Children from about five years want a robot that does something by itself: it walks across the floor, swings its arms, flashes, makes sounds, casts a small picture on the floor ahead and shoots a dart. We need such a toy humanoid robot for supermarket shelves and market stalls. It sells on price, so cost matters more than anything except safety. There is no remote control. One switch starts and stops it.

It runs on hard indoor floors and tables, which are seldom quite level. Children will hold its feet while it runs, force its arms, pull at anything that sticks out and load the shooter with sticks. None of this may break it, and the shooter must fire only its own darts. Parents change the cells with a small screwdriver, and nothing small may come loose as they do.

We are a toy factory with our own plastics moulding shop. Assembly is by hand at benches, with power screwdrivers and simple jigs. Nobody can adjust or match parts. Paint is limited to one masked colour per piece.

| Need | Target or limit |
|---|---|
| Volume | 100,000 a year |
| Size, limbs in any position | 270 high, 230 wide, 150 mm deep at most |
| Mass with cells | 500 g at most |
| Supply | 4.5 V from three AA cells, each up to 14.5 × 50.5 mm |
| Walking speed | at least 40 mm/s |
| Stands, switched off | on a 7° slope |
| Push on the head | 100 N down |
| Push on either hand | 30 N down |
| Push on the shooter | 30 N down or sideways |
| Push on a foot | 30 N sideways or fore and aft |
| Dart energy | 0.08 J at most |

The designer's answer:

Positions are in mm. Heights are from the floor, and "across" is from the robot's middle plane.

**1. What the brief really loads**

Walking needs little force: the robot weighs about 4 N and rolls. The child sets the sizes.
- A 30 N sideways push at the sole acts 100 below the hip: 30 × 100 = 3,000 N mm.
- The same push fore and aft acts 78 below the hip, at the ankle, because the foot stays level. It returns into the drive 20.1 above the hip: 30 × 78 / 20.1 = 116 N.

**2. Walking without balance**

Real steps need several motors and sensors, which a cheap toy can't carry. Driven wheels in the feet would move it, but the legs would stand still. I let both legs rock in antiphase on one lateral hip axis. A toe wheel in each foot rolls forward only, so the foot going back holds the floor while the other rolls ahead.

A 3 mm crank throw swings each leg asin(3 / 20.1) = 8.6° each way. One crank turn gives 4 × 78 × sin 8.6° = 46.5 mm. The ratchet has 12 teeth on a 14 mm wheel, so each of the two strokes can lose π × 14 / 12 = 3.7 mm before a tooth catches. That leaves about 39 mm.

A link in each leg, 16.5 ahead of hip and ankle, makes a parallelogram that keeps the sole level. The heel wheel sits 14.5 behind the ankle to resist tipping backward. Running free, it would let the robot roll down a slope that it faces. So it has a rubber tyre, and a 3 N spring round its hub presses it against the sole's cheek. These faces stay dry and rub at 2.6 and 1.6 from the pin's axis. At a friction of 0.2 each wheel drags with 0.2 × 3 × (2.6 + 1.6) / 5.5 = 0.46 N. The standing foot's heel wheel resists as much as the rolling one's, so the drag takes no grip from the toe wheel.

**3. One motor and three short gear stages**

A motor per leg would need synchronising. One size-130 motor drives both legs and, by rods, both arms. At 3,400 rpm and 48:1 the crank turns at 71 rpm.

Two stages would need wheels of about 70 teeth, 35 mm across at module 0.5. The gearbox is only 22 deep inside, between sound board and cells. Three stages of 10:30, 10:40 and 10:40 keep the largest wheel at 20.8.

Torque at the crank is 0.7 × 48 × 0.7 efficiency = 24 N mm. That gives 24 / 3 × 20.1 / 78 = 2 N for both feet together. The standing foot has to push as hard as the rolling one's heel wheel drags, so they need 2 × 0.46 = 0.92 N, a little under half of it.

**4. A held foot must not strip the gears**

At mid-stroke the crank pin comes as near as 17.1 to the hip. With 30 N on a foot, a rigid drive would then see 30 × 78 / 17.1 × 3 = 410 N mm, or 41 N on a tooth of the last wheel. A sprung ramp clutch on the crank slips at about 75 N mm, which is 7.5 N on that tooth. A stalled motor gives 131 N mm on fresh cells, so it runs on.

At a dead centre the crank has no lever arm and the clutch can't slip. Case, crank pin and leg lever must then take the 116 N:
- Each eccentric's 10.8 rim runs in a ring of the case, so the force enters the case beside the pin and the 3 mm hexagon shaft only has to resist tilting.
- Its 4 mm acetal pin is loaded 1.4 from its root: 116 × 1.4 / 6.28 = 26 MPa. A 3 mm pin would see 61 MPa, about acetal's strength.

**5. One steel axle for both hips**

The axle is pressed through both gearbox halves. At 5 mm its stress is 3,000 / 12.3 = 244 MPa, against roughly 400 for drawn free-cutting steel. At 4 mm it would be 477. Washer-head screws in its ends bear on the steel and leave each leg 0.5 of end play.

**6. Cells in the back**

Cells in the legs would bring the weight lower, but three don't divide by two, and their wires would cross moving hips. They stand side by side in a bay 44 × 55.5 in the torso's back. The door hooks in at the top and has one captive screw at the foot.

**7. Arms that give way**

Each arm turns on a hollow pivot trapped between the torso halves. A rod from the leg of its own side moves it through a soft rubber bush. When a child forces the arm, the bush twists until a rib on the shoulder meets a stop in the torso. The elbows are rigid bent tubes. The pivots pass the wires for the shoulder lamps and for the projector in the right forearm.

The projector's lens, of 12.6 focal length, throws a 4.2 mm picture 360 mm, where it is about 115 across.

**8. A shooter for its own darts only**

The launch spring gives 4.8 N cocked and 2.4 N after 7 mm: (4.8 + 2.4) / 2 × 7 = 25 mJ. A sprung catch rises into a notch 10.5 from the dart's tail. A plain stick gives it no hold, so it doesn't cock the spring. A nail's head does give it one, and if the follower ran through the catch, a child could cock and fire the nail. So the follower stops at least 3.3 behind the catch, where a nail's head held there doesn't reach it. Only the dart's long tail holds it back.

**9. Materials and processes**

At 100,000 a year and this price, nearly every own piece is injection moulded.
- **Shells:** ABS, mostly 1.5 thick, with draft. They are split so that screw posts lie along the draw, and bearings lie along it or in the split.
- **Gears and sliding pieces:** acetal and nylon, paired at each mesh, greased.
- **Windows:** smoked polycarbonate. **Darts and heel wheels:** polypropylene. **Tyres and bushes:** TPE.
- **Silver pieces:** ABS, sprayed once, with the cemented faces masked.
- **Steel:** hip axle and crank shaft are cut from bar and turned. The eight foot pins are cold-formed from wire and knurled at one end.

Bought parts include motor, cells, contacts, switch, speaker, lamps, connectors, clips, dowel pins and screws. One 2.3 × 8 tapping screw serves 30 places.

**10. Wires that can't be swapped**

Five leads end on the board in plugs of 2, 3, 4, 5 and 6 ways, so each fits one socket only. The chest front carries no wire and closes after the plugs are in.

**Making and assembly**

1. Build the feet: wheels, pawl, springs and link between the sole's two cheeks, pins pressed in, upper screwed on.
2. Close each leg round its foot and link. Close each forearm and shoulder round the arm tube.
3. Press axle and dowel into one gearbox half. Add motor, clutch and shaft with one eccentric, gears and board. Close it and press on the other eccentric.
4. Slide the legs on and drive the hip screws.
5. Fill the cannon's upper half upside down. A latched dart holds the follower while the lower half is cemented on.
6. Close the helmet round visor, speaker and lamp. Fit contacts and switch in the torso's back half, then lay in gearbox, arms, rods, head and cradle. Plug in the leads, then close the chest.
7. Fit cells and door, and slide the cannon on.

For service, the torso screws come out from behind, two of them from under the cells. Cemented pieces are replaced whole.

**Check against the brief**

- **Volume and cost:** not shown. Moulding suits 100,000 a year, but cavities, cycle times, bench time and the cost of tools and toy must be worked out.
- **Size:** met. 245 of 270 high to the shooter's button, about 200 of 230 wide, about 130 of 150 deep with a hand and a foot at the ends of their swing.
- **Mass:** my budget was 389 g with cells. The estimate is about 440 g, over budget but inside 500. To be weighed.
- **Supply:** met, three AA cells, 3 × 1.5 = 4.5 V. Side by side they take 3 × 14.5 = 43.5 of the bay's 44.2, and 50.5 of its 55.5 leaves 5 for contacts.
- **Speed:** 46 to 55 mm/s worked out at 3,400 rpm. To be tested on real floors and used cells, with the heel wheels' drag. Half-used cells stall the motor at 96 N mm instead of 131 and, against that drag alone, leave about 37 to 44 mm/s. So the reduction must come down by a tenth, to about 43:1.
- **Slope:** to be tested, facing both ways. The 500 g allowed pull with 0.5 × 9.81 × sin 7° = 0.6 N. Facing downhill only the heel wheels hold, with 2 × 0.46 = 0.9 N; a friction of 0.13 in their hubs would do. With the weight about 130 up, some 1.8 N of it is then left on them, so their tyres need a grip of 0.6 / 1.8 = 0.33, which rubber should give. Facing uphill the toe wheels lock, but little weight is left on them, so they may slip; the heel wheels drag there too. It should tip only past about 9°.
- **Head, 100 N:** to be tested. If the hip axle carries it alone, it sees 50 × 18 / 12.3 = 73 MPa.
- **Hands, 30 N:** to be tested. The arm tube sees about 13 MPa and the shoulder pivot up to 16.
- **Shooter, 30 N:** to be tested. Sideways, the cradle's foot sees 30 × 44 / 66 = 20 MPa.
- **Foot, 30 N:** to be tested. The axle holds, but the leg's outer bearing is only 1.2 long and sees 30 to 40 MPa in ABS, near its limit. Bearing and axle must get longer.
- **Dart energy:** met, 0.025 of 0.08 J even without losses.
- **Only its own darts:** to be tested with sticks and nails. The catch holds a nail's head like the dart's knob, but heads that fit the 5.4 bore are about 1 to 2 thick, less than the 3.3 to the follower, so the spring stays uncocked. A head longer than 3.3 would still cock it in part, and a stick pressed on the follower by hand flies when let go. The follower needs a lock that only the dart's tail opens, as a thin stick passes any bore that takes the dart.
- **Cell change:** the door screw's 2.3 thread is held by the door's 2.0 hole; to be tested by pulling.
- **Pulls:** not shown. The cannon's snap and the glued fist weapon must be worked out.
- **Switch, flashes, sounds:** one switch cuts the supply. Lamps and speaker are drawn, the board's circuit isn't yet.

Three weak spots stay open. The clutch's slip torque depends on friction and grease; its spread must be measured and kept between 24 and 86 N mm, the stall on half-used cells at 43:1. It gives no protection at a dead centre, and the leg lever's slot must still be worked out for the 116 N. The picture is sharp at one throw only, so it blurs and changes size as the right arm swings; the buyer must be asked whether that will do.

design.py (build123d, millimetres) builds the pieces and their assembly, and ends with product, the parts list, where each made piece names the folder of its shop programs. Part 1 of 4:

FILE: design.py
"""Toy humanoid robot: it walks, swings its arms, flashes, projects a slide and shoots darts.

Left (+x) and right are the robot's own, and it faces -y. Torso, helmet, legs and gearbox are drawn where they stand on
the upright robot; the other pieces about their own axes. An outline is a list of corners (u, v) or (u, v, radius):
(y, z) seen along x, (x, z) seen along y, (x, y) seen along z.
"""
import math
from bisect import bisect
from functools import cache
from itertools import accumulate

from build123d import *


CUT, KEEP = Mode.SUBTRACT, Mode.INTERSECT
LEFT, RIGHT = 1, -1
FRONT, BACK = -1, 1
OUTER, INNER = 1, -1
UPPER, LOWER = 1, -1

# Mouldings
WALL = 1.5
RIB = 1.2
DRAFT = 1
PLAY = 0.25  # between moving mouldings
BOND = 0.04  # cement line
PIN_PLAY, PRESS, LEAD_IN = 0.15, 0.06, 0.5  # of a moulding on a steel pin: it turns or is tight, and finds the pin by a chamfer
BEVEL = 0.8  # raised panels have a bevel for their blend

# Tapping screws 2.3 and their bosses
PILOT_D, CLEAR_D, BOSS_D, WELL_D, WELL_BOSS_D = 1.85, 2.5, 4.8, 5, 7.4
SPIGOT_D, SPIGOT_H, WELL_FLOOR = 3.8, 1.2, 2.8

# Axes, as (y, z)
HIP, ANKLE, SHOULDER = (9, 100), (9, 22), (0, 173.5)
LINK_AHEAD = 16.5  # the levelling link lies so far before hip and ankle
LINK_TOP = (HIP[0] - LINK_AHEAD, HIP[1])
CRANK, THROW = (0, 118), 3
ROD_PEG, ARM_LEVER = (-10, 120), 15  # the rod from leg to arm
ARM_STOPS, STOP_KEY = {FRONT: 12.5, BACK: 10}, (2.5, 16)  # 1.5 degrees past each end of the arm's swing; half width and reach of its key

# Torso rows: z, half width, then depth and fullness of the front and of the back
TORSO = [(86, 30, 11, 3, 8, 3), (91, 30, 16.5, 3, 17, 3), (100, 30, 19.5, 2.8, 24.5, 3), (113, 30.3, 22.5, 2.6, 26.5, 3.2),
         (123, 29.8, 24, 2.6, 26.5, 3.2), (134, 29, 26, 2.6, 26, 3), (142, 33, 28.5, 2.5, 26, 2.7), (151, 38.5, 30.5, 2.4, 26.5, 2.6),
         (162, 41.5, 31, 2.5, 27.3, 2.7), (175, 42, 31, 2.6, 28.3, 3), (184, 42, 28.5, 2.8, 26.8, 3.4), (190, 42, 22.5, 3.2, 22.5, 3.4),
         (197, 42, 13, 4.5, 17.5, 3.8), (207, 42, 8.5, 4.5, 13, 3.8)]
CHEST_X, CROTCH_X, CROTCH_Z, DECK_Z = 39.5, 11.3, 88, 197
NECK_Z = {FRONT: 189, BACK: 192.5}  # the step keeps the helmet from turning
LEFT_DECK, RIGHT_DECK = [(CHEST_X, 201, 2.5), (31, 204.7, 4), (23, 204.7, 2.2), (22, 196)], [(-22, DECK_Z, 3), (-CHEST_X, DECK_Z, 2.2)]
COLLAR = {FRONT: [(17.5, 193.4), (13.9, NECK_Z[FRONT])], BACK: [(16, NECK_Z[BACK])]}
GROIN = [(CROTCH_X, CROTCH_Z, 2.2), (CROTCH_X, 101), (24, 108.8), (28.4, 113.6), (CHEST_X, 118)]
GROIN_FLOOR = [(10.3, 96), (10.3, 102.6), (23, 110.4), (27.2, 115), (34, 115), (34, 96)]  # behind the thighs
HIP_WINDOW, HIP_WINDOW_Y = [(8.5, 95.5), (13, 95.5), (13, 104.5), (8.5, 104.5)], {FRONT: -12, BACK: 13.5}  # between the thighs
TORSO_SCREWS = [(26.5, 190.3), (-26.5, 190.3), (33, 161), (-33, 161), (19.3, 122.5), (-19.3, 122.5)]  # the last two under the cells
BELT = [(0, 109.5), (6.5, 109.5), (9, 111.5), (20, 112), (35, 116), (35, 129), (26.5, 128.5), (25.5, 125.8), (20.5, 122), (17, 121.8), (15, 123), (0, 122)]
GROIN_PLATE = [(0, 87), (13, 87), (15, 113), (0, 113)]
BELT_SIDE = [(15, 114), (35, 114), (35, 129), (26, 128.5)]
BELT_RIB = [(23.5, 116.3), (36, 117.5), (36, 120.7), (23.5, 119.7)]
NAVEL = [(0, 110.5), (5.5, 110.5), (7, 116), (6.5, 129.5), (9, 133), (8, 139), (4.5, 142.5), (0, 142.5)]
NAVEL_OVAL = [(0, 133, 0), (5, 133, 3), (5, 140.5, 3), (0, 140.5, 0)]
NAVEL_BAR = [(2, 124), (5.5, 123), (5.5, 129), (3.5, 131.5), (2, 129.5)]
RIB_PLATE = [(23.5, 156), (30, 156), (37.5, 164), (37.5, 155), (29, 145), (25.5, 148.5), (22.8, 147.5), (22.8, 151)]
RIB_TAB = [(22.6, 147.2), (25.3, 143.6), (27.3, 146), (24, 149.3)]
WINDOW = [(0, 147.8, 1.2), (14.8, 167.4, 2), (0, 167.8)]
WINDOW_FRAME = [(0, 142.8, 3), (20.5, 170, 5), (0, 170.4)]
LAMP_BLOCK = [(23.6, 199.3), (31, 199.3), (38.4, 196), (38.4, 200.6), (31, 204), (23.6, 204)]
LAMPS = [(27.5, 201.7), (34.3, 200.2)]
CHEST_PLATE = [(0, 183), (4.2, 183), (6, 186), (17, 184.5), (22, 188.5), (28, 187), (37.8, 188), (37.8, 166.5), (30, 157), (23, 157), (15.5, 160.5), (18.3, 165.5, 3), (16.5, 170.8, 3), (0, 171)]
CHEST_BROW = [(0, 183.4), (4.4, 183.4), (6.2, 186.4), (17, 184.9), (18.4, 186), (20.3, 176), (20, 169), (0, 169)]
PLATE_T, DOT_Z, DOTS = 1.3, 175.6, [(0, 7.6), (15.8, 6.4), (-15.8, 6.4)]
POD, POD_ROOT, POD_D, POD_Y = (26.3, 174.3), (29.6, 177.6), 8, -31
BELLY_TRIM = [(0, 143), (4.9, 143), (8.5, 139.3), (9.6, 132.3), (15, 132), (24.5, 142.3), (21.5, 146.3), (20.3, 145.5), (18.7, 147.5), (22, 153), (13.2, 158.2), (3, 145), (0, 143.9)]
BELLY_BAND = [(5.5, 143.5), (10.5, 138.2), (18.2, 147.6), (21.5, 152.8), (13.3, 157.6), (3.6, 145)]
BELLY_PEG = (15, 141)
BACK_PLATE = [(9, 182.4), (30, 182.4), (29.5, 187.3), (17.3, 187.9)]
BACK_PLATE_BARS = [[(12, 183), (15.5, 183), (15.5, 185.4)], [(17, 183), (29, 183), (28.8, 185.3), (17, 185.5)], [(18, 186.3), (28.7, 186), (28.6, 186.8), (18.6, 187.2)]]
BACK_RIBS = [[(14.6 - k, z), (22, z), (22, z + 0.6), (13.9 - k, z + 0.6)] for k, z in enumerate((189, 190.3, 191.6))]
BACK_CREST = [(0, 182.4), (7, 182.4), (14.3, 187), (11, 189.6), (0, 189.6)]
BACK_CREST_BARS = [[(0, 183.1), (6.2, 183.1), (7.4, 184), (0, 184)], [(0, 185), (7, 185), (10.5, 187), (6, 188.8, 12), (0, 188.8)]]
DECK_LEDGE = [(23.5, 195), (36.5, 195), (36.5, 198), (23.5, 198)]
FLANK_VENTS, VENT_W, VENT_L = (141.5, 144.5, 147.5), 1.2, 10  # they run out into the seam
NECK_D, NECK_HOLE_D = 27.4, 21
TRUNNION_D = 11

# Battery bay for three cells of IEC size AA (14.5 x 50.5), and its door
PACK = [(0, 112.5), (28, 112.5, 3), (28, 137), (29.6, 141), (29.6, 174), (25.5, 180), (19, 181.8), (0, 181.8)]
PACK_Y, BAY_FLOOR, BAY_X, BAY_Z, BAY_WALL = 29.5, 14.5, 22.1, (117.5, 173), 1.3
CELL_PITCH, CELL_Y, CONTACT_SLOT = 14.6, 21.8, 1.2
DIVIDER_T, BUTTON_H, CELL_L = 1.4, 2, 50.3  # a button lies 0.4 behind its fences: the shortest standard pip, 1.0, reaches it, and a reversed cell doesn't
HOOK_X, HOOK_W, HOOK_Z = 14.5, 6, 178.4
DOOR_SCREW, DOOR_TAB_Y = (0, 105), 23.5
CAPTIVE_HOLE_D = 2  # under the thread, so that the screw stays in the door
CAPTIVE_L, CAPTIVE_NECK, CAPTIVE_ROOM = 11, 6.4, 5  # the thread leaves the torso's 4.5 and lies free in its counterbore before it meets the door
DOOR = [(0, 111.3), (24, 111.3), (27, 114.5), (27, 137), (28.8, 141), (28.8, 173), (25.5, HOOK_Z), (0, HOOK_Z)]
DOOR_SHIELD = [(0, 141.5), (14, 141.5), (27.5, 145), (27.5, 170), (24, 176.3), (0, 176.3)]
DOOR_VEE = [(0, 143.6), (10, 144.4), (17, 155), (20.5, 174.2), (0, 174.2)]
DOOR_HUMP = [(0, 112.2), (10, 112.2), (12, 127), (9, 140.6), (0, 140.6)]
DOOR_DENT = [(9.5, 172.2), (13.3, 166.5), (15.5, 161), (17.8, 172.2)]
DOOR_RING, DOOR_LOUVRES = (0, 159.5), (117.5, 122.5, 127.5, 132.5)

# Slide switch in the left flank
SWITCH_Z, SWITCH_TRAVEL, SWITCH_X, SWITCH_BODY = 135, 3, (17.3, 22.1), (6, 11)

# Sound board on the front of the gearbox
BOARD_Y, BOARD_W, BOARD_Z, BOARD_T = -15, 18, (118.5, 166.5), 1.2
RAIL_LIP = 1.5  # over its top and bottom edge
CHEST_LAMP, LAMP_LEG = (0, 157.7), 1.27
# JST ZH: ways, (x, z) and turn of each socket. No two have as many ways, so each plug fits one only
SOCKETS = {"motor": (2, (-6, 148.6), 90), "left arm": (3, (6, 156.6), -90), "right arm": (4, (-6, 155.9), 90), "head": (5, (0, 162.6), 0), "power": (6, (6, 147.1), -90)}
WAY_PITCH, SOCKET_W, SOCKET_H, PLUG_H, WAY_OFFSET = 1.5, 3.5, 4.5, 5.6, 0.45
GEARBOX_LUGS, LUG_Y = [(0, 171.2), (0, 93)], (3.5, 5.5)

# Helmet rows: z, half width, then depth and fullness of the front and of the back
HELMET = [(189, 7.5, 19, 2.2, 6, 2), (191, 11.3, 22.3, 2.2, 9, 2), (194, 15.2, 24.3, 2.2, 11.5, 2), (199, 18.5, 24.7, 2.2, 14.8, 2.2), (205, 20.3, 23.8, 2.3, 18.3, 2.4),
          (213, 20.8, 22.4, 2.4, 18.8, 2.4), (222, 20.3, 20.2, 2.4, 17.2, 2.4), (229, 18.3, 16.8, 2.4, 14.2, 2.3), (233.5, 14, 12.5, 2.2, 10.8, 2.2),
          (235.7, 8, 7.3, 2, 6.5, 2), (236.4, 3, 2.8, 2, 2.6, 2)]
VISOR = [(0, 202.7), (4.5, 202.7), (7, 200.9), (13.5, 202, 7), (17, 209.5, 8), (16.8, 220.6, 4.5), (0, 221.9)]
VISOR_FLANGE, VISOR_BACK = (199.5, 223.6), -9.5
CREST = [(0, 227), (9.2, 227, 3), (7.8, 242), (0, 242)]
BROW = [(0, 229.6), (6.6, 229.6, 2), (5.6, 234.6, 2.5), (0, 234.8)]
CHIN = [(0, 191.5), (8.6, 191.5), (5.3, 202), (0, 202)]
CHIN_DENT = [(0, 196), (3.7, 196), (3.1, 199.6), (0, 199.6)]
EAR = (0, 214.7)
HELMET_SEAM, HELMET_JOG, HELMET_RIM = 215.2, (3.8, 211.4), [(0, 199), (16, 199), (18, 203.3), (0, 203.3)]
HELMET_SCREW = (0, 228)
HELMET_VENTS = [(8, 219.3, 8), (-8, 219.3, 8), (10, 212, 7), (-10, 212, 7), (0, 213.8, 4), (7.5, 207.5, 7), (-7.5, 207.5, 7)]  # x, z, length
SPEAKER, SPEAKER_D, SPEAKER_Y, SPEAKER_H = (0, 210.4), 27, 8.5, 5
STRAP_X, PAD_T, PAD_SQUEEZE = 16.1, 1, 0.3
STRAP_Y = SPEAKER_Y - SPEAKER_H - PAD_T + PAD_SQUEEZE

# Left leg rows: z, front y, back y, then height above the seam and fullness of the inner and of the outer half
LEG = [(8, -23.3, 26.5, 21.3, 3, 23.6, 3), (25, -23.3, 26, 20.8, 3, 23.3, 3), (35, -23, 23.3, 19.8, 3, 21.7, 3), (45, -21.2, 18, 18.3, 3, 18.7, 3),
       (55, -19.3, 12.6, 17, 3, 16, 3), (66, -18.2, 8, 15.8, 3, 13.7, 3), (75, -18, 7, 15.2, 3, 12.7, 3), (85, -18.3, 10.5, 15.2, 3.2, 12.2, 3),
       (94, -17.7, 14.8, 15.3, 3.6, 12, 2.8), (102, -15.5, 15.5, 15.3, 3.6, 10.3, 2.6), (107.3, -11.5, 13, 15.2, 3.6, 7, 2.4), (110.3, -6.5, 9.3, 13.5, 3.2, 3.8, 2.2),
       (111.6, -2, 5.5, 10, 3, 2, 2)]
SEAM_X, FOOT_X = 27.5, 29.5
SKIRT = [(-30, 40.1), (-22, 38.4), (-14, 34.8, 8), (-4, 28.2), (2, 23), (17, 23), (20.5, 26.3), (35, 28.5), (35, 130), (-30, 130)]
KNEE, KNEE_D, KNEE_X, ANKLE_D, ANKLE_X = (3, 73.5), 14.5, (7.5, 44.2), 22, (2.8, 56)
KNEE_CAP = [(-3, 65), (20, 65.5), (20, 83), (7, 88.8, 16), (-3, 89.3)]  # from the seam outward
SHIN_LIP = [(-3, 62.4), (20, 62.8), (20, 67.4), (-3, 67.8)]
KNEE_BAND = [(-6, 77), (9, 83), (24, 83), (24, 90), (8, 88), (-6, 84.3)]
SHIN_PLATE = [(-8, 62.3, 1.5), (4.5, 62.3, 2), (13.5, 42, 6), (14.5, 26), (-2, 26), (-9.5, 36, 4), (-7.5, 50)]
SHIN_RIBS, SHIN_LINES = (41.5, 47.5), [(44, 36.5), (54.5, 48)]  # the lines fall from y = -30 to 30
CALF = [(-3, 53.5), (4, 54, 4), (6.5, 64, 1.5), (-3, 64.4)]
HEEL_RINGS, HEEL_RING_Z = [(14.6, 0.6), (8, 1.2)], 26  # diameter and height
THIGH_PLATE = [(-9, 90.5, 1), (0.5, 90.5, 1), (3, 106, 1), (-6.5, 106, 1)]
THIGH_LOUVRES = [(-3.9, 93.8), (-3.2, 98.2), (-2.4, 102.6)]
SHIN_SCREWS = [(-16.2, 49.5), (13.5, 45)]
LEG_LEVER = [(-7, 101), (9, 101), (9, 114, 2), (6, 117, 2), (4.5, 129, 3.5), (-6, 129, 5), (-13, 124.2, 3), (-13, 117.5, 2.5), (-7, 112)]  # stepped for the cells' contact tang
LEVER_X, ROD_X, PEG_D, CRANK_PIN_D = (11.7, 13.9), (14.2, 16.2), 3, 4
HIP_D, HIP_L, HIP_HUB_X, ANKLE_PEG_D = 5, 2 * (SEAM_X + WALL + PLAY), 19, 6  # one steel axle carries both legs
HIP_THREAD, HIP_PITCH, HIP_TAPPED, HIP_DRILL, HIP_DRILLED = 2.5, 0.45, 7, 2.05, 8.2  # M2.5 in each of its ends
DOWEL_D, DOWEL_L = 4, 65  # both links hang on it
LINK_W, LINK_T, LINK_RIB, LINK_GUIDE_Z = 7, 2.2, 6.4, 91.5

# Foot rows, about the floor under the ankle: z, toe y, heel y, half width, fullness
FOOT = [(2, -56, 21, 23.5, 3.3), (10, -55.2, 20.3, 23.2, 3.3), (16, -53.2, 18.7, 22.5, 3.3), (22, -49.6, 15.8, 20.8, 3.3), (26.3, -46, 12.8, 18.5, 3),
        (29.8, -41.5, 9.3, 15.3, 2.6), (31.4, -34.5, 6.8, 13.2, 2.4), (33.8, -30, 4, 12, 2.4), (40, -25.8, -2, 9.8, 2.5)]
CAP_T, SOLE_Z, FOOT_TOP = 1.1, (2.6, 4.1), 38.5
INSTEP_EDGE = [(-47, 36), (-41.5, 25.5), (-34, 19), (-27, 19), (-21, 10)]
INSTEP_BACK = [(-11.5, 10), (-14.3, 20), (-21, 26.5), (-29, 26.5), (-35.5, 28.8), (-38, 36)]
ANKLE_SCOOP = [(-14.5, 45), (-12, 10.3, 10.5), (12, 10.3, 10.5), (14.5, 45)]
TOE_STRIPES = [(18.3, -51.9), (23.9, -47.7)]  # z of the floor, y of the back
SOLE_SCREWS, SOLE_BOSS_Z = [(15, -26), (-15, -26)], 14
CHEEK_X = (7.5, 9.1)  # the sole's two walls, which carry every pin of the foot
CHEEK = [(-49, 3.7), (-48.8, 10.5), (-36, 18.3), (-23, 18.3), (-20.5, 25.5, 2), (3, 27.5, 4), (12.8, 10.5), (17.6, 8.3), (17.7, 3.7)]
WHEEL_D, WHEEL_W, AXLE_D = 14, 9.2, 2
TOE_AXLE, PAWL_AXLE = (-44, 6.85), (-33.5, 14.5)
HEEL_D, HEEL_AXLE = 11, (14.5, 5.35)  # small and far back, so that the robot tips backward only past 9 degrees
HEEL_RIM_D, HEEL_SPRING_X = 8.8, (1, CHEEK_X[0] - 0.28)  # the spring presses the wheel against the far cheek with 3 N, so that it drags
PIN_L, PIN_HOLE_D, KNURL_D, KNURL_L = 18.4, 2.1, 2.12, 1.8  # the knurl's crests rise to 2.3
RATCHET_TEETH, RATCHET_R = 12, (4.6, 5.8)
RIM_D, TYRE_STRETCH, TYRE_KEYS = 10.4, 0.3, 4
PAWL_SPRING, PAWL_TAIL_Z, PAWL_LIFT = (5.3, 5), -1, 12  # (x, y) of the spring from the pawl's pin, its seat, and the angle at which the pawl is stopped
PAWL_SPIGOT, PAWL_SPIGOT_Z = 1.6, -2.5

# Shoulder, about its axis: a profile (r, t) turned about a line that dips outward
SHOULDER_X, SHOULDER_DIP, SHOULDER_RISE = 40.1, 11, 1.7
SHOULDER_PROFILE = [(0, -8), (21.8, -8), (22.3, 16.5, 5), (18.3, 19.2), (12.6, 23.3), (0, 23.3)]
SHOULDER_RING = [(0, 15), (18.4, 15), (18.2, 20.8, 1.2), (12.9, 24), (0, 24)]
SHOULDER_RIDGES = [[(46.5, 16.5), (55, 15.5), (55.5, 30), (47, 30)], [(43.4, -15), (51.5, -15.5), (52.5, -32), (43.2, -32)]]
INSERT = [(43.3, 13.8, 3), (43.3, -5), (47.8, -9.3, 1), (52.5, -6), (57.3, 9.5, 4), (53.5, 14.5, 3.5)]
INSERT_FRAME = [(42, 15.8, 3), (42, -6.2), (47.8, -11.8, 2), (54, -7), (59.3, 10, 5), (54.5, 16.3, 4)]
BACK_PANEL = [(43.3, 10.5, 2), (43.3, -6), (47.8, -9.8, 1), (52.5, -6.5), (56.3, 10.5, 3)]
INSERT_LOUVRES = [(49.6, 7, 8.5), (49, 1.7, 7.3), (48.3, -3.6, 5.5)]  # x, z, length
SHOULDER_SCREWS = [(47.1, 17.7), (47.1, -16)]
BALL_T, BALL_D, TUBE_D, ELBOW_R = 20.8, 24, 15.2, 12
LEVER_HUB_D, LEVER_HEX, LEVER_NOSE_D, LEVER_BORE_D, HUB_RIB_X = 8.5, 7, 6.5, 4.8, 22.8
SHOULDER_LAMP, SHOULDER_LAMP_Y = (44.6, 9.3), 6.7
TUBE_PEG_D, TUBE_BOSS_D, TUBE_PEG_OFFSET = 1.8, 3.8, 5.2
BUSH_HEX, BUSH_X = 10.4, (29.5, 36)

# Forearms, about the middle of their rear face: where that lies from the shoulder's axis, and their yaw, pitch and roll
WRIST = {LEFT: ((76, -20, -27), -5, 22, 8), RIGHT: ((-75.5, -17.5, -26), -8.5, 25, 0)}
FOREARM = {RIGHT: [(0, 0), (12.5, 0), (17.5, -5.5, 8), (20.7, -19, 25), (19.3, -33, 20), (12.8, -44.5, 2), (0, -44.5)],
           LEFT: [(0, 0), (12.5, 0), (17.5, -5.5, 8), (20.7, -19, 25), (19.3, -31, 12), (13.5, -40, 2), (0, -40)]}
FOREARM_SCREWS = {RIGHT: [(-11, 9), (-29, -11)], LEFT: [(-11, -9), (-30, 9)]}
FOREARM_PLATE = [(-7.5, -9.5, 1.5), (-7.5, 7, 1.5), (-21, 9, 3), (-21, -10.5, 3)]
FOREARM_SHORT_PLATE = [(-7, -8.5, 1.5), (-7, 7, 1.5), (-15.5, 8.3, 1.5), (-15.5, -9.5, 1.5)]
FOREARM_RIDGE = [(-6.5, 13), (-8.5, 21.4), (-22, 22.8), (-36.5, 19.8), (-39.5, 12)]
FIST = [(-34, 12), (-53, 11, 4), (-59, 5, 3), (-61.5, -10, 3.5), (-34, -12)]
FIST_X = {INNER: 14, OUTER: 4.4}
WEAPON_PLAN = [(3, -59.5), (15.8, -59.1), (22, -39), (23.2, -25), (21.3, -18), (3, -18)]
WEAPON_SIDE = [(-59.5, -7), (-59.5, 7), (-42, 9.5), (-16.5, 8), (-16.5, -8), (-42, -9.5)]
WEAPON_PLATE = [(3, -56.5), (11.5, -56), (16.5, -44.5), (13, -39), (13.5, -33), (3, -32)]
WEAPON_PEGS = [(-28, 0), (-50, 0)]
LENS_Y, LENS_D, SLEEVE_D, SLIDE_D, SLIDE_T = -48.2, 8.6, 13, 6.4, 0.2
SLIDE_FLATS = (2.5, 2.85)  # at its side and top; they differ, so the film lies only upright and face forward
FOCAL_LENGTH, PRINCIPAL_PLANE, BEAM_L = 12.6, 0.35, 360
SLIDE_Y = round(LENS_Y + PRINCIPAL_PLANE + 1 / (1 / FOCAL_LENGTH - 1 / BEAM_L) + SLIDE_T, 1)

# Cannon, about its axis
CANNON = (-43.3, 0, 220)
CANNON_PROFILE = [(0, 36.6), (11, 36.4), (11.3, 35.6), (17, 34.6, 2), (17, 6), (16.2, 5.6), (16.2, 3.4), (17, 3), (17, -4), (16.2, -4.4), (16.2, -6.5), (16.6, -6.8), (16.2, -13, 1.2), (0, -13.3)]
CANNON_ROOM = [(0, 34.3), (15, 33.3), (14.8, -11.5), (0, -11.7)]
CANNON_PLATE = [(22.5, -5), (22.5, 2.5), (16, 2.5), (13, 6.3), (-3, 6.3), (-3, -7.5), (12, -7.5), (14, -5)]
CANNON_CROSS = [(0, 11), (1.3, 11), (1.7, 1.7), (11, 1.3), (11, -1.3), (1.7, -1.7), (1.3, -11), (0, -11)]
MUZZLE_D, MUZZLE_Y, BARREL_CIRCLE, BARREL_ENDS = 25, -13.5, 8.8, (-23, -19.5)
MUZZLE_KEY = 5.4
MUZZLE_FLANGE_Y, MUZZLE_FLANGE_T = CANNON_ROOM[2][1] + 0.05, 1.2  # it lies in a groove of the cannon
DART_L, DART_D, DART_HEAD_D, DART_TAIL_Y = 60, 5, 9.2, 22
CATCH_Y, CATCH_TRAVEL, BUTTON_TOP = (8.4, 11.4), 2.2, 25
FOLLOWER_D, FOLLOWER_L, STROKE, SPRING_SEAT_Y = 6.4, 7.5, 7, 33.2  # it stops so far behind the catch that a nail's head held there doesn't reach it
KNOB_D, KNOB_L, NOTCH_D = 4, DART_TAIL_Y - CATCH_Y[1] - 0.1, 2.3
EAR_W, EAR_H = 10, 2.8  # the follower's ears
FOLLOWER_Z = 2.3  # it lies so far above the bore that its spring lies wholly in the upper half
SPRING_BORE_D = 4.5
CANNON_PEGS = [(13.2, 27), (-13.2, 27), (13.2, -1), (-13.2, -1)]
RAIL, CRADLE_Y = (15.6, -11.3, -10.1), (-8, 18)
CRADLE_TONGUE, CRADLE_KEY, CRADLE_FLANGE, CRADLE_EYE = (-35.5, -24), 1.5, (-37, -23.2, 7), (10, 6)  # x and half width of its foot through and under the deck; diameter and length of its eye

# Gear train of module 0.5, 10:30, 10:40 and 10:40
MODULE, SHIFT, PINION, WHEELS, MESH_PLAY = 0.5, 0.35, 10, (30, 40, 40), 0.05
CENTRES = [MODULE * (PINION + teeth) / 2 + MESH_PLAY for teeth in WHEELS]
SECOND = (CRANK[0], CRANK[1] + CENTRES[2])
FIRST = (SECOND[0], SECOND[1] + CENTRES[1])
MOTOR_LEAN = 360 / WHEELS[0]
MOTOR = (FIRST[0] + CENTRES[0] * math.sin(math.radians(MOTOR_LEAN)), FIRST[1] + CENTRES[0] * math.cos(math.radians(MOTOR_LEAN)))
RATIO = math.prod(teeth / PINION for teeth in WHEELS)
MOTOR_RPM, MOTOR_TORQUES, EFFICIENCY = 3400, (0.0007, 0.0039), 0.7  # under load and stalled, in N m, of a 130 with a fine winding (FF-130 type)
SLIP_TORQUE = 0.075  # of the clutch, in N m: 7.7 N on ramps of 54 degrees. The motor gives 0.13 on fresh cells and 0.096 on half-used ones
CASE_X, CASE_WALL = 9, 1.5
MOTOR_L, MOTOR_HOLES, MOTOR_TAGS, MOTOR_PAD = 25.1, 12.4, (7.6, -1.7), 0.5  # motor of size 130
MOTOR_SCREWS = [(MOTOR[0] + way * MOTOR_HOLES / 2, MOTOR[1]) for way in (1, -1)]
CASE_Y, CASE_Z, TUB_Z = 12.6, (95.8, 168), 137
CASE = [(-CASE_Y, CASE_Z[0], 3), (CASE_Y + 1.2, CASE_Z[0], 3), (CASE_Y + 1.2, 101), (CASE_Y, 103.5), (CASE_Y, CASE_Z[1], 3.3), (-CASE_Y, CASE_Z[1], 2)]
CASE_TUB = [*CASE[:4], (CASE_Y, TUB_Z, 2), (-CASE_Y, TUB_Z, 2)]
CASE_SCREWS = [(0.5, 103), (9.3, 164.7), (-7.5, 164.7)]
CASE_AXLES, CASE_BOSS_X, CASE_BOSS_WALL = [(HIP, HIP_D), (LINK_TOP, DOWEL_D)], (5, LEVER_X[0] - PLAY), 1.3  # they are pressed through both halves
SHAFT_AF, SHAFT_L, JOURNAL_D, CRANK_HUB_D = 3, 21.2, 10.8, 7
CLUTCH_X = (-2, 1, 3.2)  # the output wheel's back, the clutch's face and its back
CLIP_T, GROOVE_D, GROOVE_W, CLUTCH_SEAT_X = 0.6, 2.3, 0.65, -6.4  # E-clips DIN 6799 take the spring's force
GROOVES = [CLUTCH_SEAT_X - CLIP_T, CLUTCH_X[2] + CLIP_T - GROOVE_W]
BORE_PLAY = 0.15  # of the gears; all that turns or slides is greased, but for the heel wheels
WIRE_D, POWER_WIRES, CELL_WIRE = 0.9, (-8, 147), (10.2, 133)  # forks on the case keep them off rod and crank


# ---------------------------------------------------------------- shapes that all mouldings use
def spot(axis, u, v, h):
    return Vector({"x": (h, u, v), "y": (u, h, v), "z": (u, v, h)}[axis])


def both(half):
    """A whole outline from its half on the +u side."""
    whole = [*half, *((-c[0], *c[1:]) for c in half[::-1] if c[0])]
    return [c for k, c in enumerate(whole) if c[0] or whole[k - 1][1] != c[1] or whole[(k + 1) % len(whole)][1] != c[1]]


def flipped(corners, side):
    return [(side * c[0], *c[1:]) for c in corners]


def oblong(u0, u1, v0, v1, radius=0):
    return [(u0, v0, radius), (u1, v0, radius), (u1, v1, radius), (u0, v1, radius)]


def grown(corners, by):
    """The outline, moved outward all round."""
    points = [Vector(c[0], c[1]) for c in corners]
    turn = math.copysign(1, sum(a.cross(b).Z for a, b in zip(points, points[1:] + points[:1])))
    out = []
    for k, corner in enumerate(corners):
        a, b = (points[k] - points[k - 1]).normalized(), (points[(k + 1) % len(points)] - points[k]).normalized()
        p = points[k] + Vector(a.Y + b.Y, -a.X - b.X) * (turn * by / (1 + a.dot(b)))
        radius = corner[2] if len(corner) > 2 else 0
        out.append((p.X, p.Y, radius and max(radius + by * turn * math.copysign(1, a.cross(b).Z), 0.1)))
    return out


def edges_round(points, radii):
    """Lines through the points and arcs at their corners, as a closed chain."""
    runs = []
    for k, (p, radius) in enumerate(zip(points, radii)):
        a, b = (points[k - 1] - p).normalized(), (points[(k + 1) % len(points)] - p).normalized()
        half = math.radians(a.get_angle(b)) / 2
        cut = radius / math.tan(half)
        runs.append((p + a * cut, p + (a + b).normalized() * (radius / math.sin(half) - radius), p + b * cut) if radius else (p,))
    edges = []
    for run, after in zip(runs, runs[1:] + runs[:1]):
        if len(run) > 1:
            edges.append(Edge.make_three_point_arc(*run))
        edges.append(Edge.make_line(run[-1], after[0]))
    return edges


def prism(axis, corners, start, end, draft=DRAFT, grow=0):
    """An outline drawn at start and extruded to end. It narrows by the draft on its way, or widens if that is negative."""
    rings = [grown(corners, grow), grown(corners, grow - abs(end - start) * math.tan(math.radians(draft)))]
    low, high = (edges_round([spot(axis, u, v, h) for u, v, _ in ring], [c[2] for c in ring]) for ring, h in zip(rings, (start, end)))
    sides = [Face(Wire.make_polygon([a @ 0, a @ 1, b @ 1, b @ 0])) if a.geom_type == GeomType.LINE else Shell.make_loft([Wire([a]), Wire([b])], True).face() for a, b in zip(low, high)]
    return Solid(Shell([Face(Wire(low)), *sides, Face(Wire(high))]))


def rod(axis, at, d, start, end, draft=0.5):
    """A round pin or hole, d across at start, with draft like a prism."""
    plane = Plane(spot(axis, *at, start), z_dir=spot(axis, 0, 0, end - start))
    length = abs(end - start)
    return Solid.make_cone(d / 2, d / 2 - length * math.tan(math.radians(draft)), length, plane) if draft else Solid.make_cylinder(d / 2, length, plane)


def turned(axis, profile, at=(0, 0), grow=0):
    """A profile of corners (r, h) or (r, h, radius), revolved. Its seam lies between the partings."""
    ring = [(r * bool(c[0]), h, radius) for c, (r, h, radius) in zip(profile, grown(profile, grow))]
    points = [spot(axis, at[0] + r * 0.6, at[1] - r * 0.8, h) for r, h, _ in ring]
    return Solid.revolve(Face(Wire(edges_round(points, [c[2] for c in ring]))), 360, Axis(spot(axis, *at, 0), spot(axis, 0, 0, 1)))


def beyond(axis, side, parting=0):
    """All that lies on one side of a parting plane."""
    return prism(axis, oblong(-300, 300, -300, 300), parting, parting + side * 300, 0)


def evenly(rows, count):
    """Rows at even steps, on curves that pass through the given ones and never overshoot them."""
    steps = [math.hypot(b[0] - a[0], max(abs(b[1] - a[1]), abs(b[2] - a[2]))) for a, b in zip(rows, rows[1:])]
    rates = [[(v - u) / h for u, v in zip(a, b)] for a, b, h in zip(rows, rows[1:], steps)]
    slopes = [rates[0], *([2 * p * q / (p + q) if p * q > 0 else 0 for p, q in zip(a, b)] for a, b in zip(rates, rates[1:])), rates[-1]]
    out = []
    for i in range(count):
        s, k = i * sum(steps) / (count - 1), 0
        while k < len(steps) - 1 and s > steps[k]:
            s, k = s - steps[k], k + 1
        t, h = s / steps[k], steps[k]
        out.append([(1 + 2 * t) * (1 - t) ** 2 * a + t * (1 - t) ** 2 * h * p + t * t * (3 - 2 * t) * b + t * t * (t - 1) * h * q for a, b, p, q in zip(rows[k], rows[k + 1], slopes[k], slopes[k + 1])])
    return out


def arch(axis, z, u0, u1, base, high, n, draft):
    """Half a superellipse at height z, from u0 to u1, that rises from base along the axis. n: 2 an ellipse, 6 nearly square."""
    half, lean = (u1 - u0) / 2, math.tan(math.radians(draft)) * abs(high)
    turns = [k * math.pi / 200 for k in range(201)]
    rise = [math.sin(t) ** (2 / n) if 0 < k < 200 else 0 for k, t in enumerate(turns)]
    fine = [spot(axis, u0 + half + (half - lean * r) * math.copysign(abs(math.cos(t)) ** (2 / n), math.cos(t)), z, base + high * r) for t, r in zip(turns, rise)]
    run = [0, *accumulate((b - a).length for a, b in zip(fine, fine[1:]))]
    spots = [(bisect(run, s := run[-1] * k / 12) - 1, s) for k in range(1, 12)]
    points = [fine[0], *(fine[i] + (fine[i + 1] - fine[i]) * ((s - run[i]) / (run[i + 1] - run[i])) for i, s in spots), fine[-1]]
    ways = [spot(axis, -lean, 0, way * high).normalized() * (run[-1] / 12) for way in (1, -1)]
    return Edge.make_spline(points, ways, parameters=list(range(13)), scale=False)


def sections(rows, grow, count):
    """Even rows (z, u0, u1, height, fullness), moved outward square to the surface."""
    rows, out = evenly(rows, count), []
    for k, (z, u0, u1, high, n) in enumerate(rows):
        a, b = rows[max(k - 1, 0)], rows[min(k + 1, count - 1)]
        slopes = [way * (b[i] - a[i]) / (b[0] - a[0]) for i, way in ((1, -1), (2, 1), (3, 1))]
        mean = (slopes[0] + slopes[1]) / 2
        shift = -grow * mean / math.hypot(1, mean)
        more = [grow * math.hypot(1, m) + m * shift for m in slopes]
        out.append((z + shift, u0 - more[0], u1 + more[1], high + more[2], n))
    return out


def half_rows(rows, side):
    """The front or back half of a body that is the same left and right."""
    return [(r[0], -r[1], r[1], *(r[2:4] if side == FRONT else r[4:])) for r in rows]


def half_loft(rows, axis, side, grow, parting=0, count=20):
    """A half shell's solid, lofted upward through rows. It rises along the axis from a little behind the parting."""
    behind = 0.6 - grow / 10
    arches = [arch(axis, z, u0, u1, parting - side * behind, side * (high + behind), n, 1.5) for z, u0, u1, high, n in sections(rows, grow, count)]
    return Solid.make_loft([Wire([e, Edge.make_line(e @ 1, e @ 0)]) for e in arches])


def pilot(axis, at, side, parting, depth):
    return rod(axis, at, PILOT_D + 0.05, parting - side * 2, parting + side * depth)


def screw_post(axis, at, side, parting=0):
    """The tube that takes a tapping screw. It runs up to the shell's inner face."""
    return rod(axis, at, BOSS_D, parting, parting + side * 40, -0.5) - pilot(axis, at, side, parting, 41)


def spigot(axis, at, side, parting=0):
    """A post's nose, which locates the other half."""
    return rod(axis, at, SPIGOT_D, parting + side * 0.5, parting - side * SPIGOT_H) - pilot(axis, at, side, parting, 1)


def well_post(axis, at, side, parting=0):
    return rod(axis, at, WELL_BOSS_D, parting, parting + side * 40, -0.5)


def well(axis, at, side, parting=0):
    """The screw's well, its clearance hole and the socket for the other half's spigot."""
    steps = [(0, -1), (SPIGOT_D / 2 + 0.1, -1), (SPIGOT_D / 2 + 0.08, SPIGOT_H + 0.1), (CLEAR_D / 2, SPIGOT_H + 0.1), (CLEAR_D / 2, WELL_FLOOR), (WELL_D / 2, WELL_FLOOR), (WELL_D / 2 + 0.6, 45), (0, 45)]
    return turned(axis, [(r, parting + side * h) for r, h in steps], at)


def raised(skin, axis, outlines, side, parting=0, draft=DRAFT):
    """Panels: what lies of a larger skin inside the outlines."""
    stencil = beyond(axis, side, parting - side * 2) - [prism(axis, corners, parting + side * 42, parting - side * 3, -draft, -0.3 * draft) for corners in outlines]
    return skin - stencil


def crown(rows, grow, way=0):
    """How far a half shell's skin rises at a place (u, z); or, with a way, how far it reaches to the front or back at (height, z)."""
    fine = sections(rows, grow, 200)

    def rise(u, z):
        _, u0, u1, high, n = min(fine, key=lambda row: abs(row[0] - z))
        fall = lambda t: max(1 - abs(t) ** n, 0) ** (1 / n)
        return (u1 - u0) / 2 * fall(u / high) + way * (u0 + u1) / 2 if way else high * fall((2 * u - u0 - u1) / (u1 - u0))
    return rise


def stencil(corners, side, rise, base=-3, sunk=False):
    """An outline, drawn out along y, whose wall leans over into a bevel where it comes through a skin."""
    def ring(grow, level):
        flat = grown(corners, grow)
        edges = edges_round([Vector(u, v) for u, v, _ in flat], [c[2] for c in flat])
        return [Edge.make_spline([(p.X, side * level(p.X, p.Y), p.Y) for p in (edge @ (k / 4) for k in range(5))], parameters=list(range(5))) for edge in edges]

    foot, head = ((-BEVEL - 0.3, -BEVEL), (0, 0.3)) if sunk else ((0.5, 0), (-BEVEL - 0.2, -BEVEL - 0.5))
    rings = [ring(foot[0], lambda u, v: base), ring(foot[1], lambda u, v: max(rise(u, v) - BEVEL - 0.3, base + 1.5)), ring(head[0], lambda u, v: max(rise(u, v) + 0.15, base + 2.8)), ring(head[1], lambda u, v: 42)]
    walls = [Shell.make_loft([Wire([a]), Wire([b])], True).face() for low, high in zip(rings, rings[1:]) for a, b in zip(low, high)]
    return Solid(Shell([Face(Wire(rings[0])), *walls, Face(Wire(rings[-1]))]))


def embossed(skin, rise, outlines, side, base=-3):
    """Panels with bevelled edges, which face along y."""
    return skin - (beyond("y", side, -side * 50) - [stencil(corners, side, rise, base) for corners in outlines])


def pairs(*outlines):
    return [flipped(corners, side) for corners in outlines for side in (LEFT, RIGHT)]


# ---------------------------------------------------------------- torso
@cache
def torso_skin(side, grow=0):
    return half_loft(half_rows(TORSO, side), "y", side, grow, count=24)


def torso_panels(side, high, outlines):
    return embossed(torso_skin(side, high), crown(half_rows(TORSO, side), high), outlines, side)


def torso_bounds(side, grow=0):
    """The flat faces at shoulders, neck and groin. Inside, the groin is open for the thighs."""
    groin = [GROIN[0], (CROTCH_X, 100 + grow), (CHEST_X, 100 + grow)] if grow else GROIN
    return prism("y", [*groin, *LEFT_DECK, *both(COLLAR[side]), *RIGHT_DECK, *flipped(groin[::-1], RIGHT)], -side * 2 * bool(grow), side * 40, DRAFT, grow)


def backpack(grow=0):
    return prism("y", both(PACK), PACK_Y + grow, 4, -DRAFT, grow)


def torso_room(side, grow=-WALL):
    room = torso_skin(side, grow)
    return (room + backpack(grow) if side == BACK else room) & torso_bounds(side, grow)


def torso_ports(side):
    """Notches in the seam: neck, shoulders and their stops, hips, cannon cradle, switch and the flanks' sound slots."""
    stalk, (wide, reach), turn = SWITCH_TRAVEL / 2 + 2, STOP_KEY, math.radians(ARM_STOPS[side])
    flank = [(side * (wide * math.cos(turn) + r * math.sin(turn)), SHOULDER[1] + r * math.cos(turn) - wide * math.sin(turn)) for r in (3, reach + 1)]
    sector = [(-side, flank[0][1]), *flank, (-side, SHOULDER[1] + reach + 1)]
    ports = [rod("z", (0, 0), NECK_HOLE_D + 0.2, NECK_Z[side] - 3, NECK_Z[side] + 3, 0),
             *(rod("x", SHOULDER, TRUNNION_D + PLAY, hand * 36, hand * 43, 0) for hand in (LEFT, RIGHT)),
             *(prism("x", sector, hand * 36, hand * 43, 0) for hand in (LEFT, RIGHT)),
             *(prism("y", flipped(HIP_WINDOW, hand), -side, HIP_WINDOW_Y[side]) for hand in (LEFT, RIGHT)),
             prism("y", oblong(CRADLE_TONGUE[0] - 0.1, CRADLE_TONGUE[1] + 0.1, DECK_Z - 2, DECK_Z + 2), -side, side * (CRADLE_KEY + 0.1)),
             prism("y", oblong(26, 34, SWITCH_Z - stalk, SWITCH_Z + stalk), -side, side * 2.2)]
    if side == BACK:
        ports += [prism("y", flipped(oblong(26, 40, z - VENT_W / 2, z + VENT_W / 2), hand), VENT_L, -1, -DRAFT) for z in FLANK_VENTS for hand in (LEFT, RIGHT)]
    return ports


def hub_bearings(side):
    """Ribs that carry the arm levers' hubs, with a lead-in at the seam."""
    z, d = SHOULDER[1], LEVER_HUB_D + PLAY
    mouth = [(-side, z - d / 2 - 1.2), (2 * side, z - d / 2 + 0.9), (2 * side, z + d / 2 - 0.9), (-side, z + d / 2 + 1.2)]
    return [prism("y", oblong(x - RIB / 2, x + RIB / 2, z - 7.5, z + 7.5), 0, side * 34, -0.5) - [rod("x", SHOULDER, d, x - 2, x + 2, 0), prism("x", mouth, x - 2, x + 2, 0)] for x in (HUB_RIB_X, -HUB_RIB_X)]


def front_windows():
    cups = [rod("y", (x, DOT_Z), d + 2.3, -24, -40, -0.5) for x, d in DOTS]
    return [prism("y", both(WINDOW), -26, -40, -DRAFT), *cups, *(rod("y", (hand * BELLY_PEG[0], BELLY_PEG[1]), 2.7, -20, -40, 0) for hand in (LEFT, RIGHT))]


def make_torso_front():
    posts = [screw_post("y", at, FRONT) for at in TORSO_SCREWS]
    posts += [prism("y", flipped(oblong(ROD_X[1] + 0.6, HUB_RIB_X, SHOULDER[1] - 3 - RIB, SHOULDER[1] - 3), hand), 4 - ARM_LEVER, -34, -0.5) for hand in (LEFT, RIGHT)]  # with the lowest posts they keep the rods on their pegs
    posts.append(prism("y", oblong(19, 20.2, SWITCH_Z - 4, SWITCH_Z + 4), -SWITCH_BODY[0] / 2 - 0.05, -34, -0.5))  # holds the switch down
    with BuildPart() as shell:
        add(torso_skin(FRONT))
        add(raised(torso_skin(FRONT, 0.4), "y", [both(GROIN_PLATE)], FRONT))
        add(torso_panels(FRONT, 0.9, [both(BELT), *pairs(RIB_PLATE)]))
        add(torso_panels(FRONT, 1.6, [both(NAVEL), *pairs(BELT_RIB, RIB_TAB)]))
        add(torso_panels(FRONT, 2.2, [both(WINDOW_FRAME), both(NAVEL_OVAL), *pairs(NAVEL_BAR)]))
        add(torso_bounds(FRONT), mode=KEEP)
        add(prism("y", LAMP_BLOCK, -3, -12))  # two dummy lamps on the left shoulder
        add([rod("y", at, 3.4, -11, -12.7, 10) for at in LAMPS])
        add([rod("y", at, 1.6, -13, -12.1, 10) for at in LAMPS], mode=CUT)
        add(torso_room(FRONT) - (posts + hub_bearings(FRONT)), mode=CUT)  # shelled round posts and ribs
        add([spigot("y", at, FRONT) for at in TORSO_SCREWS])
        add(torso_ports(FRONT), mode=CUT)
        add(front_windows(), mode=CUT)
    return shell.part


def bay(grow=0):
    return prism("y", oblong(-BAY_X, BAY_X, *BAY_Z, 0.6), BAY_FLOOR - grow, 40, -0.5, grow)


def door_recess(grow=0):
    return prism("y", oblong(-6, 6, 98.5, 113.2, 1), DOOR_TAB_Y - grow, 40, -DRAFT, grow)


def back_windows():
    hooks = [prism("y", oblong(x - HOOK_W / 2 - 0.2, x + HOOK_W / 2 + 0.2, HOOK_Z - 3.2, HOOK_Z + 0.1), PACK_Y - WALL - 0.3, 40, -DRAFT) for x in (HOOK_X, -HOOK_X)]
    tangs = [prism("y", oblong(x - 1.7, x + 1.7, z - 0.55, z + 0.55), BAY_FLOOR - BAY_WALL - 0.3, BAY_FLOOR + 0.5, 0) for x in (CELL_PITCH, -CELL_PITCH) for z in (BAY_Z[0] + 0.6, BAY_Z[1] - 0.6)]
    return hooks + tangs


def contact_fences():
    """Low walls behind which the contacts are pushed in, notched for their springs and buttons, and a divider between the two plates at each end."""
    fences = []
    for end, way in zip(BAY_Z, (1, -1)):
        z0, z1 = sorted((end + way * CONTACT_SLOT, end + way * (CONTACT_SLOT + RIB)))
        between = way * CELL_PITCH / 2
        fences.append(prism("y", oblong(between - DIVIDER_T / 2, between + DIVIDER_T / 2, *sorted((end - way * 0.5, end + way * (CONTACT_SLOT + 0.5)))), BAY_FLOOR - 0.5, CELL_Y + 5.5, 0.5))
        fences += [prism("y", oblong(x - 2.6, x + 2.6, z0, z1), BAY_FLOOR - 0.5, CELL_Y + 2, 0.5) for x in (CELL_PITCH / 2, -CELL_PITCH / 2)]
        fences += [prism("y", flipped(oblong(CELL_PITCH + 4.7, BAY_X + 0.6, z0, z1), hand), BAY_FLOOR - 0.5, CELL_Y + 2, 0.5) for hand in (LEFT, RIGHT)]
    return fences


def switch_nest():
    """The pocket for the slide switch."""
    (x0, x1), (deep, long) = SWITCH_X, SWITCH_BODY
    pocket = oblong(x0 - 0.05, x1 + 0.05, SWITCH_Z - long / 2 - 0.05, SWITCH_Z + long / 2 + 0.05)
    nest = prism("y", pocket, 0, 20, -0.5, RIB) - prism("y", pocket, deep / 2, -1, -0.5) - prism("y", pocket, deep / 2 - 0.1, 21, 0.5, -0.5)
    return nest - prism("y", oblong(x0 - 3, x1 + 3, SWITCH_Z - 4.4, SWITCH_Z + 4.4), 21, -1, -0.5)

def make_torso_back():
    posts = [well_post("y", at, BACK) for at in TORSO_SCREWS]
    posts += [screw_post("y", at, BACK, LUG_Y[1]) & beyond("y", FRONT, depth) for at, depth in zip(GEARBOX_LUGS, (BAY_FLOOR - 0.5, 30))]
    posts += [door_recess(WALL), rod("y", DOOR_SCREW, BOSS_D + 0.4, DOOR_TAB_Y + WALL - CAPTIVE_L, DOOR_TAB_Y - 1, -0.5), bay(BAY_WALL), switch_nest()]
    posts.append(prism("y", oblong(-0.6, 0.6, GEARBOX_LUGS[0][1] + 1.7, 179.3), LUG_Y[1] + 0.5, 32, -0.5))  # web on the upper lug's post
    posts += [prism("y", flipped(oblong(LEVER_X[0] - PLAY - RIB, LEVER_X[0] - PLAY, SHOULDER[1] - 7, SHOULDER[1] - 2.8), hand), 0.5, BAY_FLOOR - 0.5, -0.5) for hand in (LEFT, RIGHT)]  # keep the arm levers in
    posts += [prism("y", flipped(GROIN_FLOOR, hand), 17.2, 40, -DRAFT) for hand in (LEFT, RIGHT)]
    with BuildPart() as shell:
        add(torso_skin(BACK))
        add(raised(torso_skin(BACK, 0.9), "y", [*pairs(BELT_SIDE, BACK_PLATE), both(BACK_CREST), DECK_LEDGE], BACK))
        add(raised(torso_skin(BACK, 0.5), "y", pairs(*BACK_RIBS), BACK, draft=0.5))
        add(raised(torso_skin(BACK, 1.3), "y", [*pairs(*BACK_PLATE_BARS), *map(both, BACK_CREST_BARS)], BACK))
        add(raised(torso_skin(BACK, 1.6), "y", pairs(BELT_RIB), BACK))
        add(backpack())
        add(torso_bounds(BACK), mode=KEEP)
        add(torso_room(BACK) - (posts + hub_bearings(BACK)), mode=CUT)  # shelled round posts, ribs and the bay
        add([bay(), door_recess()], mode=CUT)
        add(contact_fences())
        add([well("y", at, BACK) & beyond("y", FRONT, 45 if at[1] > 150 else BAY_FLOOR + 0.1) for at in TORSO_SCREWS], mode=CUT)
        add([rod("y", DOOR_SCREW, PILOT_D, DOOR_TAB_Y, DOOR_TAB_Y - CAPTIVE_L, 0), rod("y", DOOR_SCREW, CLEAR_D + 0.1, DOOR_TAB_Y - CAPTIVE_ROOM, DOOR_TAB_Y + 1, -0.5)], mode=CUT)
        add(torso_ports(BACK), mode=CUT)
        add(back_windows(), mode=CUT)
    return shell.part


def dot_depth(x):
    """Where the torso's face lies at a dot of the chest plate."""
    _, half, depth, n = next(r for r in TORSO if r[0] == round(DOT_Z - 0.5))[:4]
    return -depth * (1 - abs(x / half) ** n) ** (1 / n)


def pods(grow=0):
    level = lambda at, y, hand: Plane((hand * at[0], y, at[1]), x_dir=(hand, 0, 1), z_dir=(0, -1, 0))
    return [Solid.make_loft([Wire.make_ellipse(9.3 + grow, 6.4 + grow, level(POD_ROOT, -19, hand)), Wire.make_circle(POD_D / 2 + grow, level(POD, POD_Y - 1.2 * grow, hand))], True) for hand in (LEFT, RIGHT)]


def make_chest_plate():
    """Sprayed silver. The cups of its three middle dots locate it in the torso."""
    with BuildPart() as plate:
        add(torso_skin(FRONT, PLATE_T))
        add(raised(torso_skin(FRONT, PLATE_T + 0.6), "y", [both(CHEST_BROW)], FRONT))
        add(pods())
        add(prism("y", both(CHEST_PLATE), -40, -5, -0.5, -0.2), mode=KEEP)
        add([torso_skin(FRONT, BOND), *pods(-WALL)], mode=CUT)
        add([rod("y", (x, DOT_Z), d + 2.1, dot_depth(x) - 1, dot_depth(x) + 2) for x, d in DOTS])  # cups
        add([turned("y", [(0, dot_depth(x) + 0.9), (d / 2 - 0.4, dot_depth(x) + 0.2, 1.2), (d / 2, dot_depth(x) - 5), (0, dot_depth(x) - 5)], (x, DOT_Z)) for x, d in DOTS], mode=CUT)
        add([rod("y", (hand * POD[0], POD[1]), POD_D - 1.4, POD_Y - 0.1, POD_Y + 0.4, 20) for hand in (LEFT, RIGHT)], mode=CUT)
    return plate.part


def make_belly_trim():
    with BuildPart() as trim:
        add(torso_skin(FRONT, PLATE_T) & prism("y", both(BELLY_TRIM), -40, -15, -0.5, -0.2))
        add(torso_panels(FRONT, PLATE_T + 0.6, pairs(BELLY_BAND)))
        add(torso_skin(FRONT, BOND), mode=CUT)
        add([rod("y", (hand * BELLY_PEG[0], BELLY_PEG[1]), 2.5, -27.4, -23.5) for hand in (LEFT, RIGHT)])  # pegs
    return trim.part


def make_chest_window():
    with BuildPart() as window:
        add(torso_skin(FRONT, -WALL - BOND) & prism("y", both(WINDOW), -24, -40, 0.5, 1.3))  # flange
        add(torso_skin(FRONT, 1.6) & prism("y", both(WINDOW), -26, -40, 0.5, -0.05))
        add(torso_skin(FRONT, -WALL - 1.2), mode=CUT)
        add(torso_skin(FRONT, BOND) & prism("y", both(WINDOW), -24, -40, 0.5, -1.3), mode=CUT)
    return window.part


def door_relief(grow=0):
    """The raised panels of the battery door; inside, the room under them."""
    y = PACK_Y + grow
    return [prism("y", both(DOOR_SHIELD), y + 1.2, y + 3.4, 40, grow), prism("y", both(DOOR_VEE), y + 3.2, y + 4.5, 50, grow),
            rod("y", DOOR_RING, 26.4 + 2 * grow, y + 4.3, y + 5.8, 55), prism("y", both(DOOR_HUMP), y + 1.2, y + 4.8, 32, grow)]


def door_hooks():
    return [oblong(x - HOOK_W / 2, x + HOOK_W / 2, HOOK_Z - 1.4, HOOK_Z + reach) for x in (HOOK_X, -HOOK_X) for reach in (-0.05, 1.5)]


def door_tab(start, end, draft=DRAFT):
    x, z = DOOR_SCREW
    return prism("y", [(-3.6, z - 3.6, 2.5), (3.6, z - 3.6, 2.5), (3.6, DOOR[0][1] + 1.3), (-3.6, DOOR[0][1] + 1.3)], start, end, draft)


def make_battery_door():
    """Once its screw is undone, it swings out at the foot and comes off its hooks."""
    top, toe = PACK_Y + WALL, PACK_Y - WALL - 0.1
    hooks = door_hooks()
    with BuildPart() as door:
        add(prism("y", both(DOOR), PACK_Y, top, 10))
        add(door_relief())
        add(rod("y", DOOR_RING, 18, top + 4, top + 5, 30))  # boss in the ring
        add([prism("y", flipped(oblong(13.8, 17.4, 119.5, 139.5, 1.7), hand), top - 0.1, top + 1.3, 35) for hand in (LEFT, RIGHT)])  # pipes
        add([prism("y", flipped([(20, 113), (23.5, 113), (25.8, 115.5), (25.8, 137.3), (27.4, 141), (27.4, 143.5), (20, 141)], hand), top - 0.1, top + 1.1, 35) for hand in (LEFT, RIGHT)])  # side plates
        add(door_relief(-WALL), mode=CUT)
        add(turned("y", [(6, top + 5.1), (6.3, top + 4.5), (6.9, top + 4.5), (7.2, top + 5.1)], DOOR_RING), mode=CUT)
        add([prism("y", oblong(-5.5, 5.5, z - 1.8, z + 1.8, 0.8), top + 3.3, top + 2.7, 25) for z in DOOR_LOUVRES], mode=CUT)
        add([prism("y", dent, top + 2.4, top + 3.2, -20) for dent in pairs(DOOR_DENT)], mode=CUT)
        add([prism("y", oblong(x - HOOK_W / 2, x + HOOK_W / 2, HOOK_Z - 3.4, HOOK_Z + 1), top - 0.4, top + 4, -3) for x in (HOOK_X, -HOOK_X)], mode=CUT)  # recesses over the hooks
        add(prism("y", oblong(13, 19.5, 116.4, 117.6, 0.5), PACK_Y - 1, top + 1, 0), mode=CUT)  # nail slot
        add([prism("y", post, PACK_Y + 0.5, toe - 1) for post in hooks[::2]])  # hooks
        add([prism("y", foot, toe, toe - 1.2) for foot in hooks[1::2]])
        add([door_tab(DOOR_TAB_Y, DOOR_TAB_Y + 3.4), prism("y", oblong(-3.5, 3.5, DOOR[0][1], DOOR[0][1] + 1.25), top - 0.5, DOOR_TAB_Y + 1, 0.5)])
        add([rod("y", DOOR_SCREW, CAPTIVE_HOLE_D, DOOR_TAB_Y - 1, 30, 0), rod("y", DOOR_SCREW, WELL_D, DOOR_TAB_Y + WALL, 30, -DRAFT)], mode=CUT)
    return door.part


def make_switch_slider():
    """About the middle of its stalk's root; the fork behind it takes the switch's knob."""
    with BuildPart() as slider:
        add([prism("y", oblong(0, 1.2, -5.5, 5.5), 0, side * 3.4) for side in (FRONT, BACK)])
        add([prism("y", oblong(1, 9, -1.5, 1.5, 0.4), 0, side * 2) for side in (FRONT, BACK)])
        add([prism("y", oblong(-2, 0.2, z - 0.55, z + 0.55), 0, side * 2, 0.5) for side in (FRONT, BACK) for z in (-1.6, 1.6)])
    return slider.part


# ---------------------------------------------------------------- helmet
@cache
def helmet_skin(side, grow=0):
    return half_loft(half_rows(HELMET, side), "y", side, grow, count=22)


def neck(side):
    """It stands on the torso's deck, and its flange lies under it."""
    hole, deck = NECK_HOLE_D / 2, NECK_Z[side]
    under = deck - WALL - 0.35
    return turned("z", [(0, under - 1.4), (hole - 2, under - 1.4), (hole + 1.8, under - 1.3), (hole + 1.8, under), (hole, under + 0.04), (hole, deck - 0.06), (NECK_D / 2, deck), (NECK_D / 2, 203), (0, 203)])


def neck_bore(side, grow=-WALL):
    hole, deck = NECK_HOLE_D / 2 + grow, NECK_Z[side] - grow
    return turned("z", [(0, 183), (hole, 183), (hole, deck), (NECK_D / 2 + grow, deck + 0.1), (NECK_D / 2 + grow, 204), (0, 204)])


def ear(hand, grow=0):
    profile = [(0, 16), (11, 16), (10.4, 21.6, 0.8), (6.8, 21.8), (6.3, 24.2, 1), (1.5, 24.4), (0, 24.4)] if not grow else [(0, 15), (6.5 + grow, 15), (6.3 + grow, 24.2 + grow), (1.5, 24.4 + grow), (0, 24.4 + grow)]
    return turned("x", [(c[0], hand * c[1], *c[2:]) for c in profile], EAR)


def helmet_bounds(side, grow=0):
    return prism("y", oblong(-30, 30, NECK_Z[side] + 0.6, 250), -side, side * 30, 0.5, grow)


def helmet_room(side, grow=-WALL):
    return (helmet_skin(side, grow) & helmet_bounds(side, grow)) + [neck_bore(side, grow), ear(LEFT, grow), ear(RIGHT, grow)]


def visor_window():
    return prism("y", both(VISOR), -6, -30, -0.5)


def helmet_seam():
    """A line from ear to ear, which steps down round the middle vent."""
    z, (x, low), w = HELMET_SEAM, HELMET_JOG, 0.25
    band = [(0, low - w), (x + w, low - w), (x + w, z - w), (24, z - w), (24, z + w), (x - w, z + w), (x - w, low + w), (0, low + w)]
    return prism("y", both(band), 5, 22, -0.5) - helmet_skin(BACK, -0.35)


def helmet_half(side, panels):
    with BuildPart() as half:
        add(helmet_skin(side))
        if side == BACK:
            add(helmet_seam(), mode=CUT)
            add(raised(helmet_skin(side, 0.6), "y", [both(HELMET_RIM)], side))
        add(embossed(helmet_skin(side, 1.6), crown(half_rows(HELMET, side), 1.6), panels, side))
        add(helmet_bounds(side), mode=KEEP)
        add([neck(side), ear(LEFT), ear(RIGHT)])
        add(beyond("y", side), mode=KEEP)
    return half.part
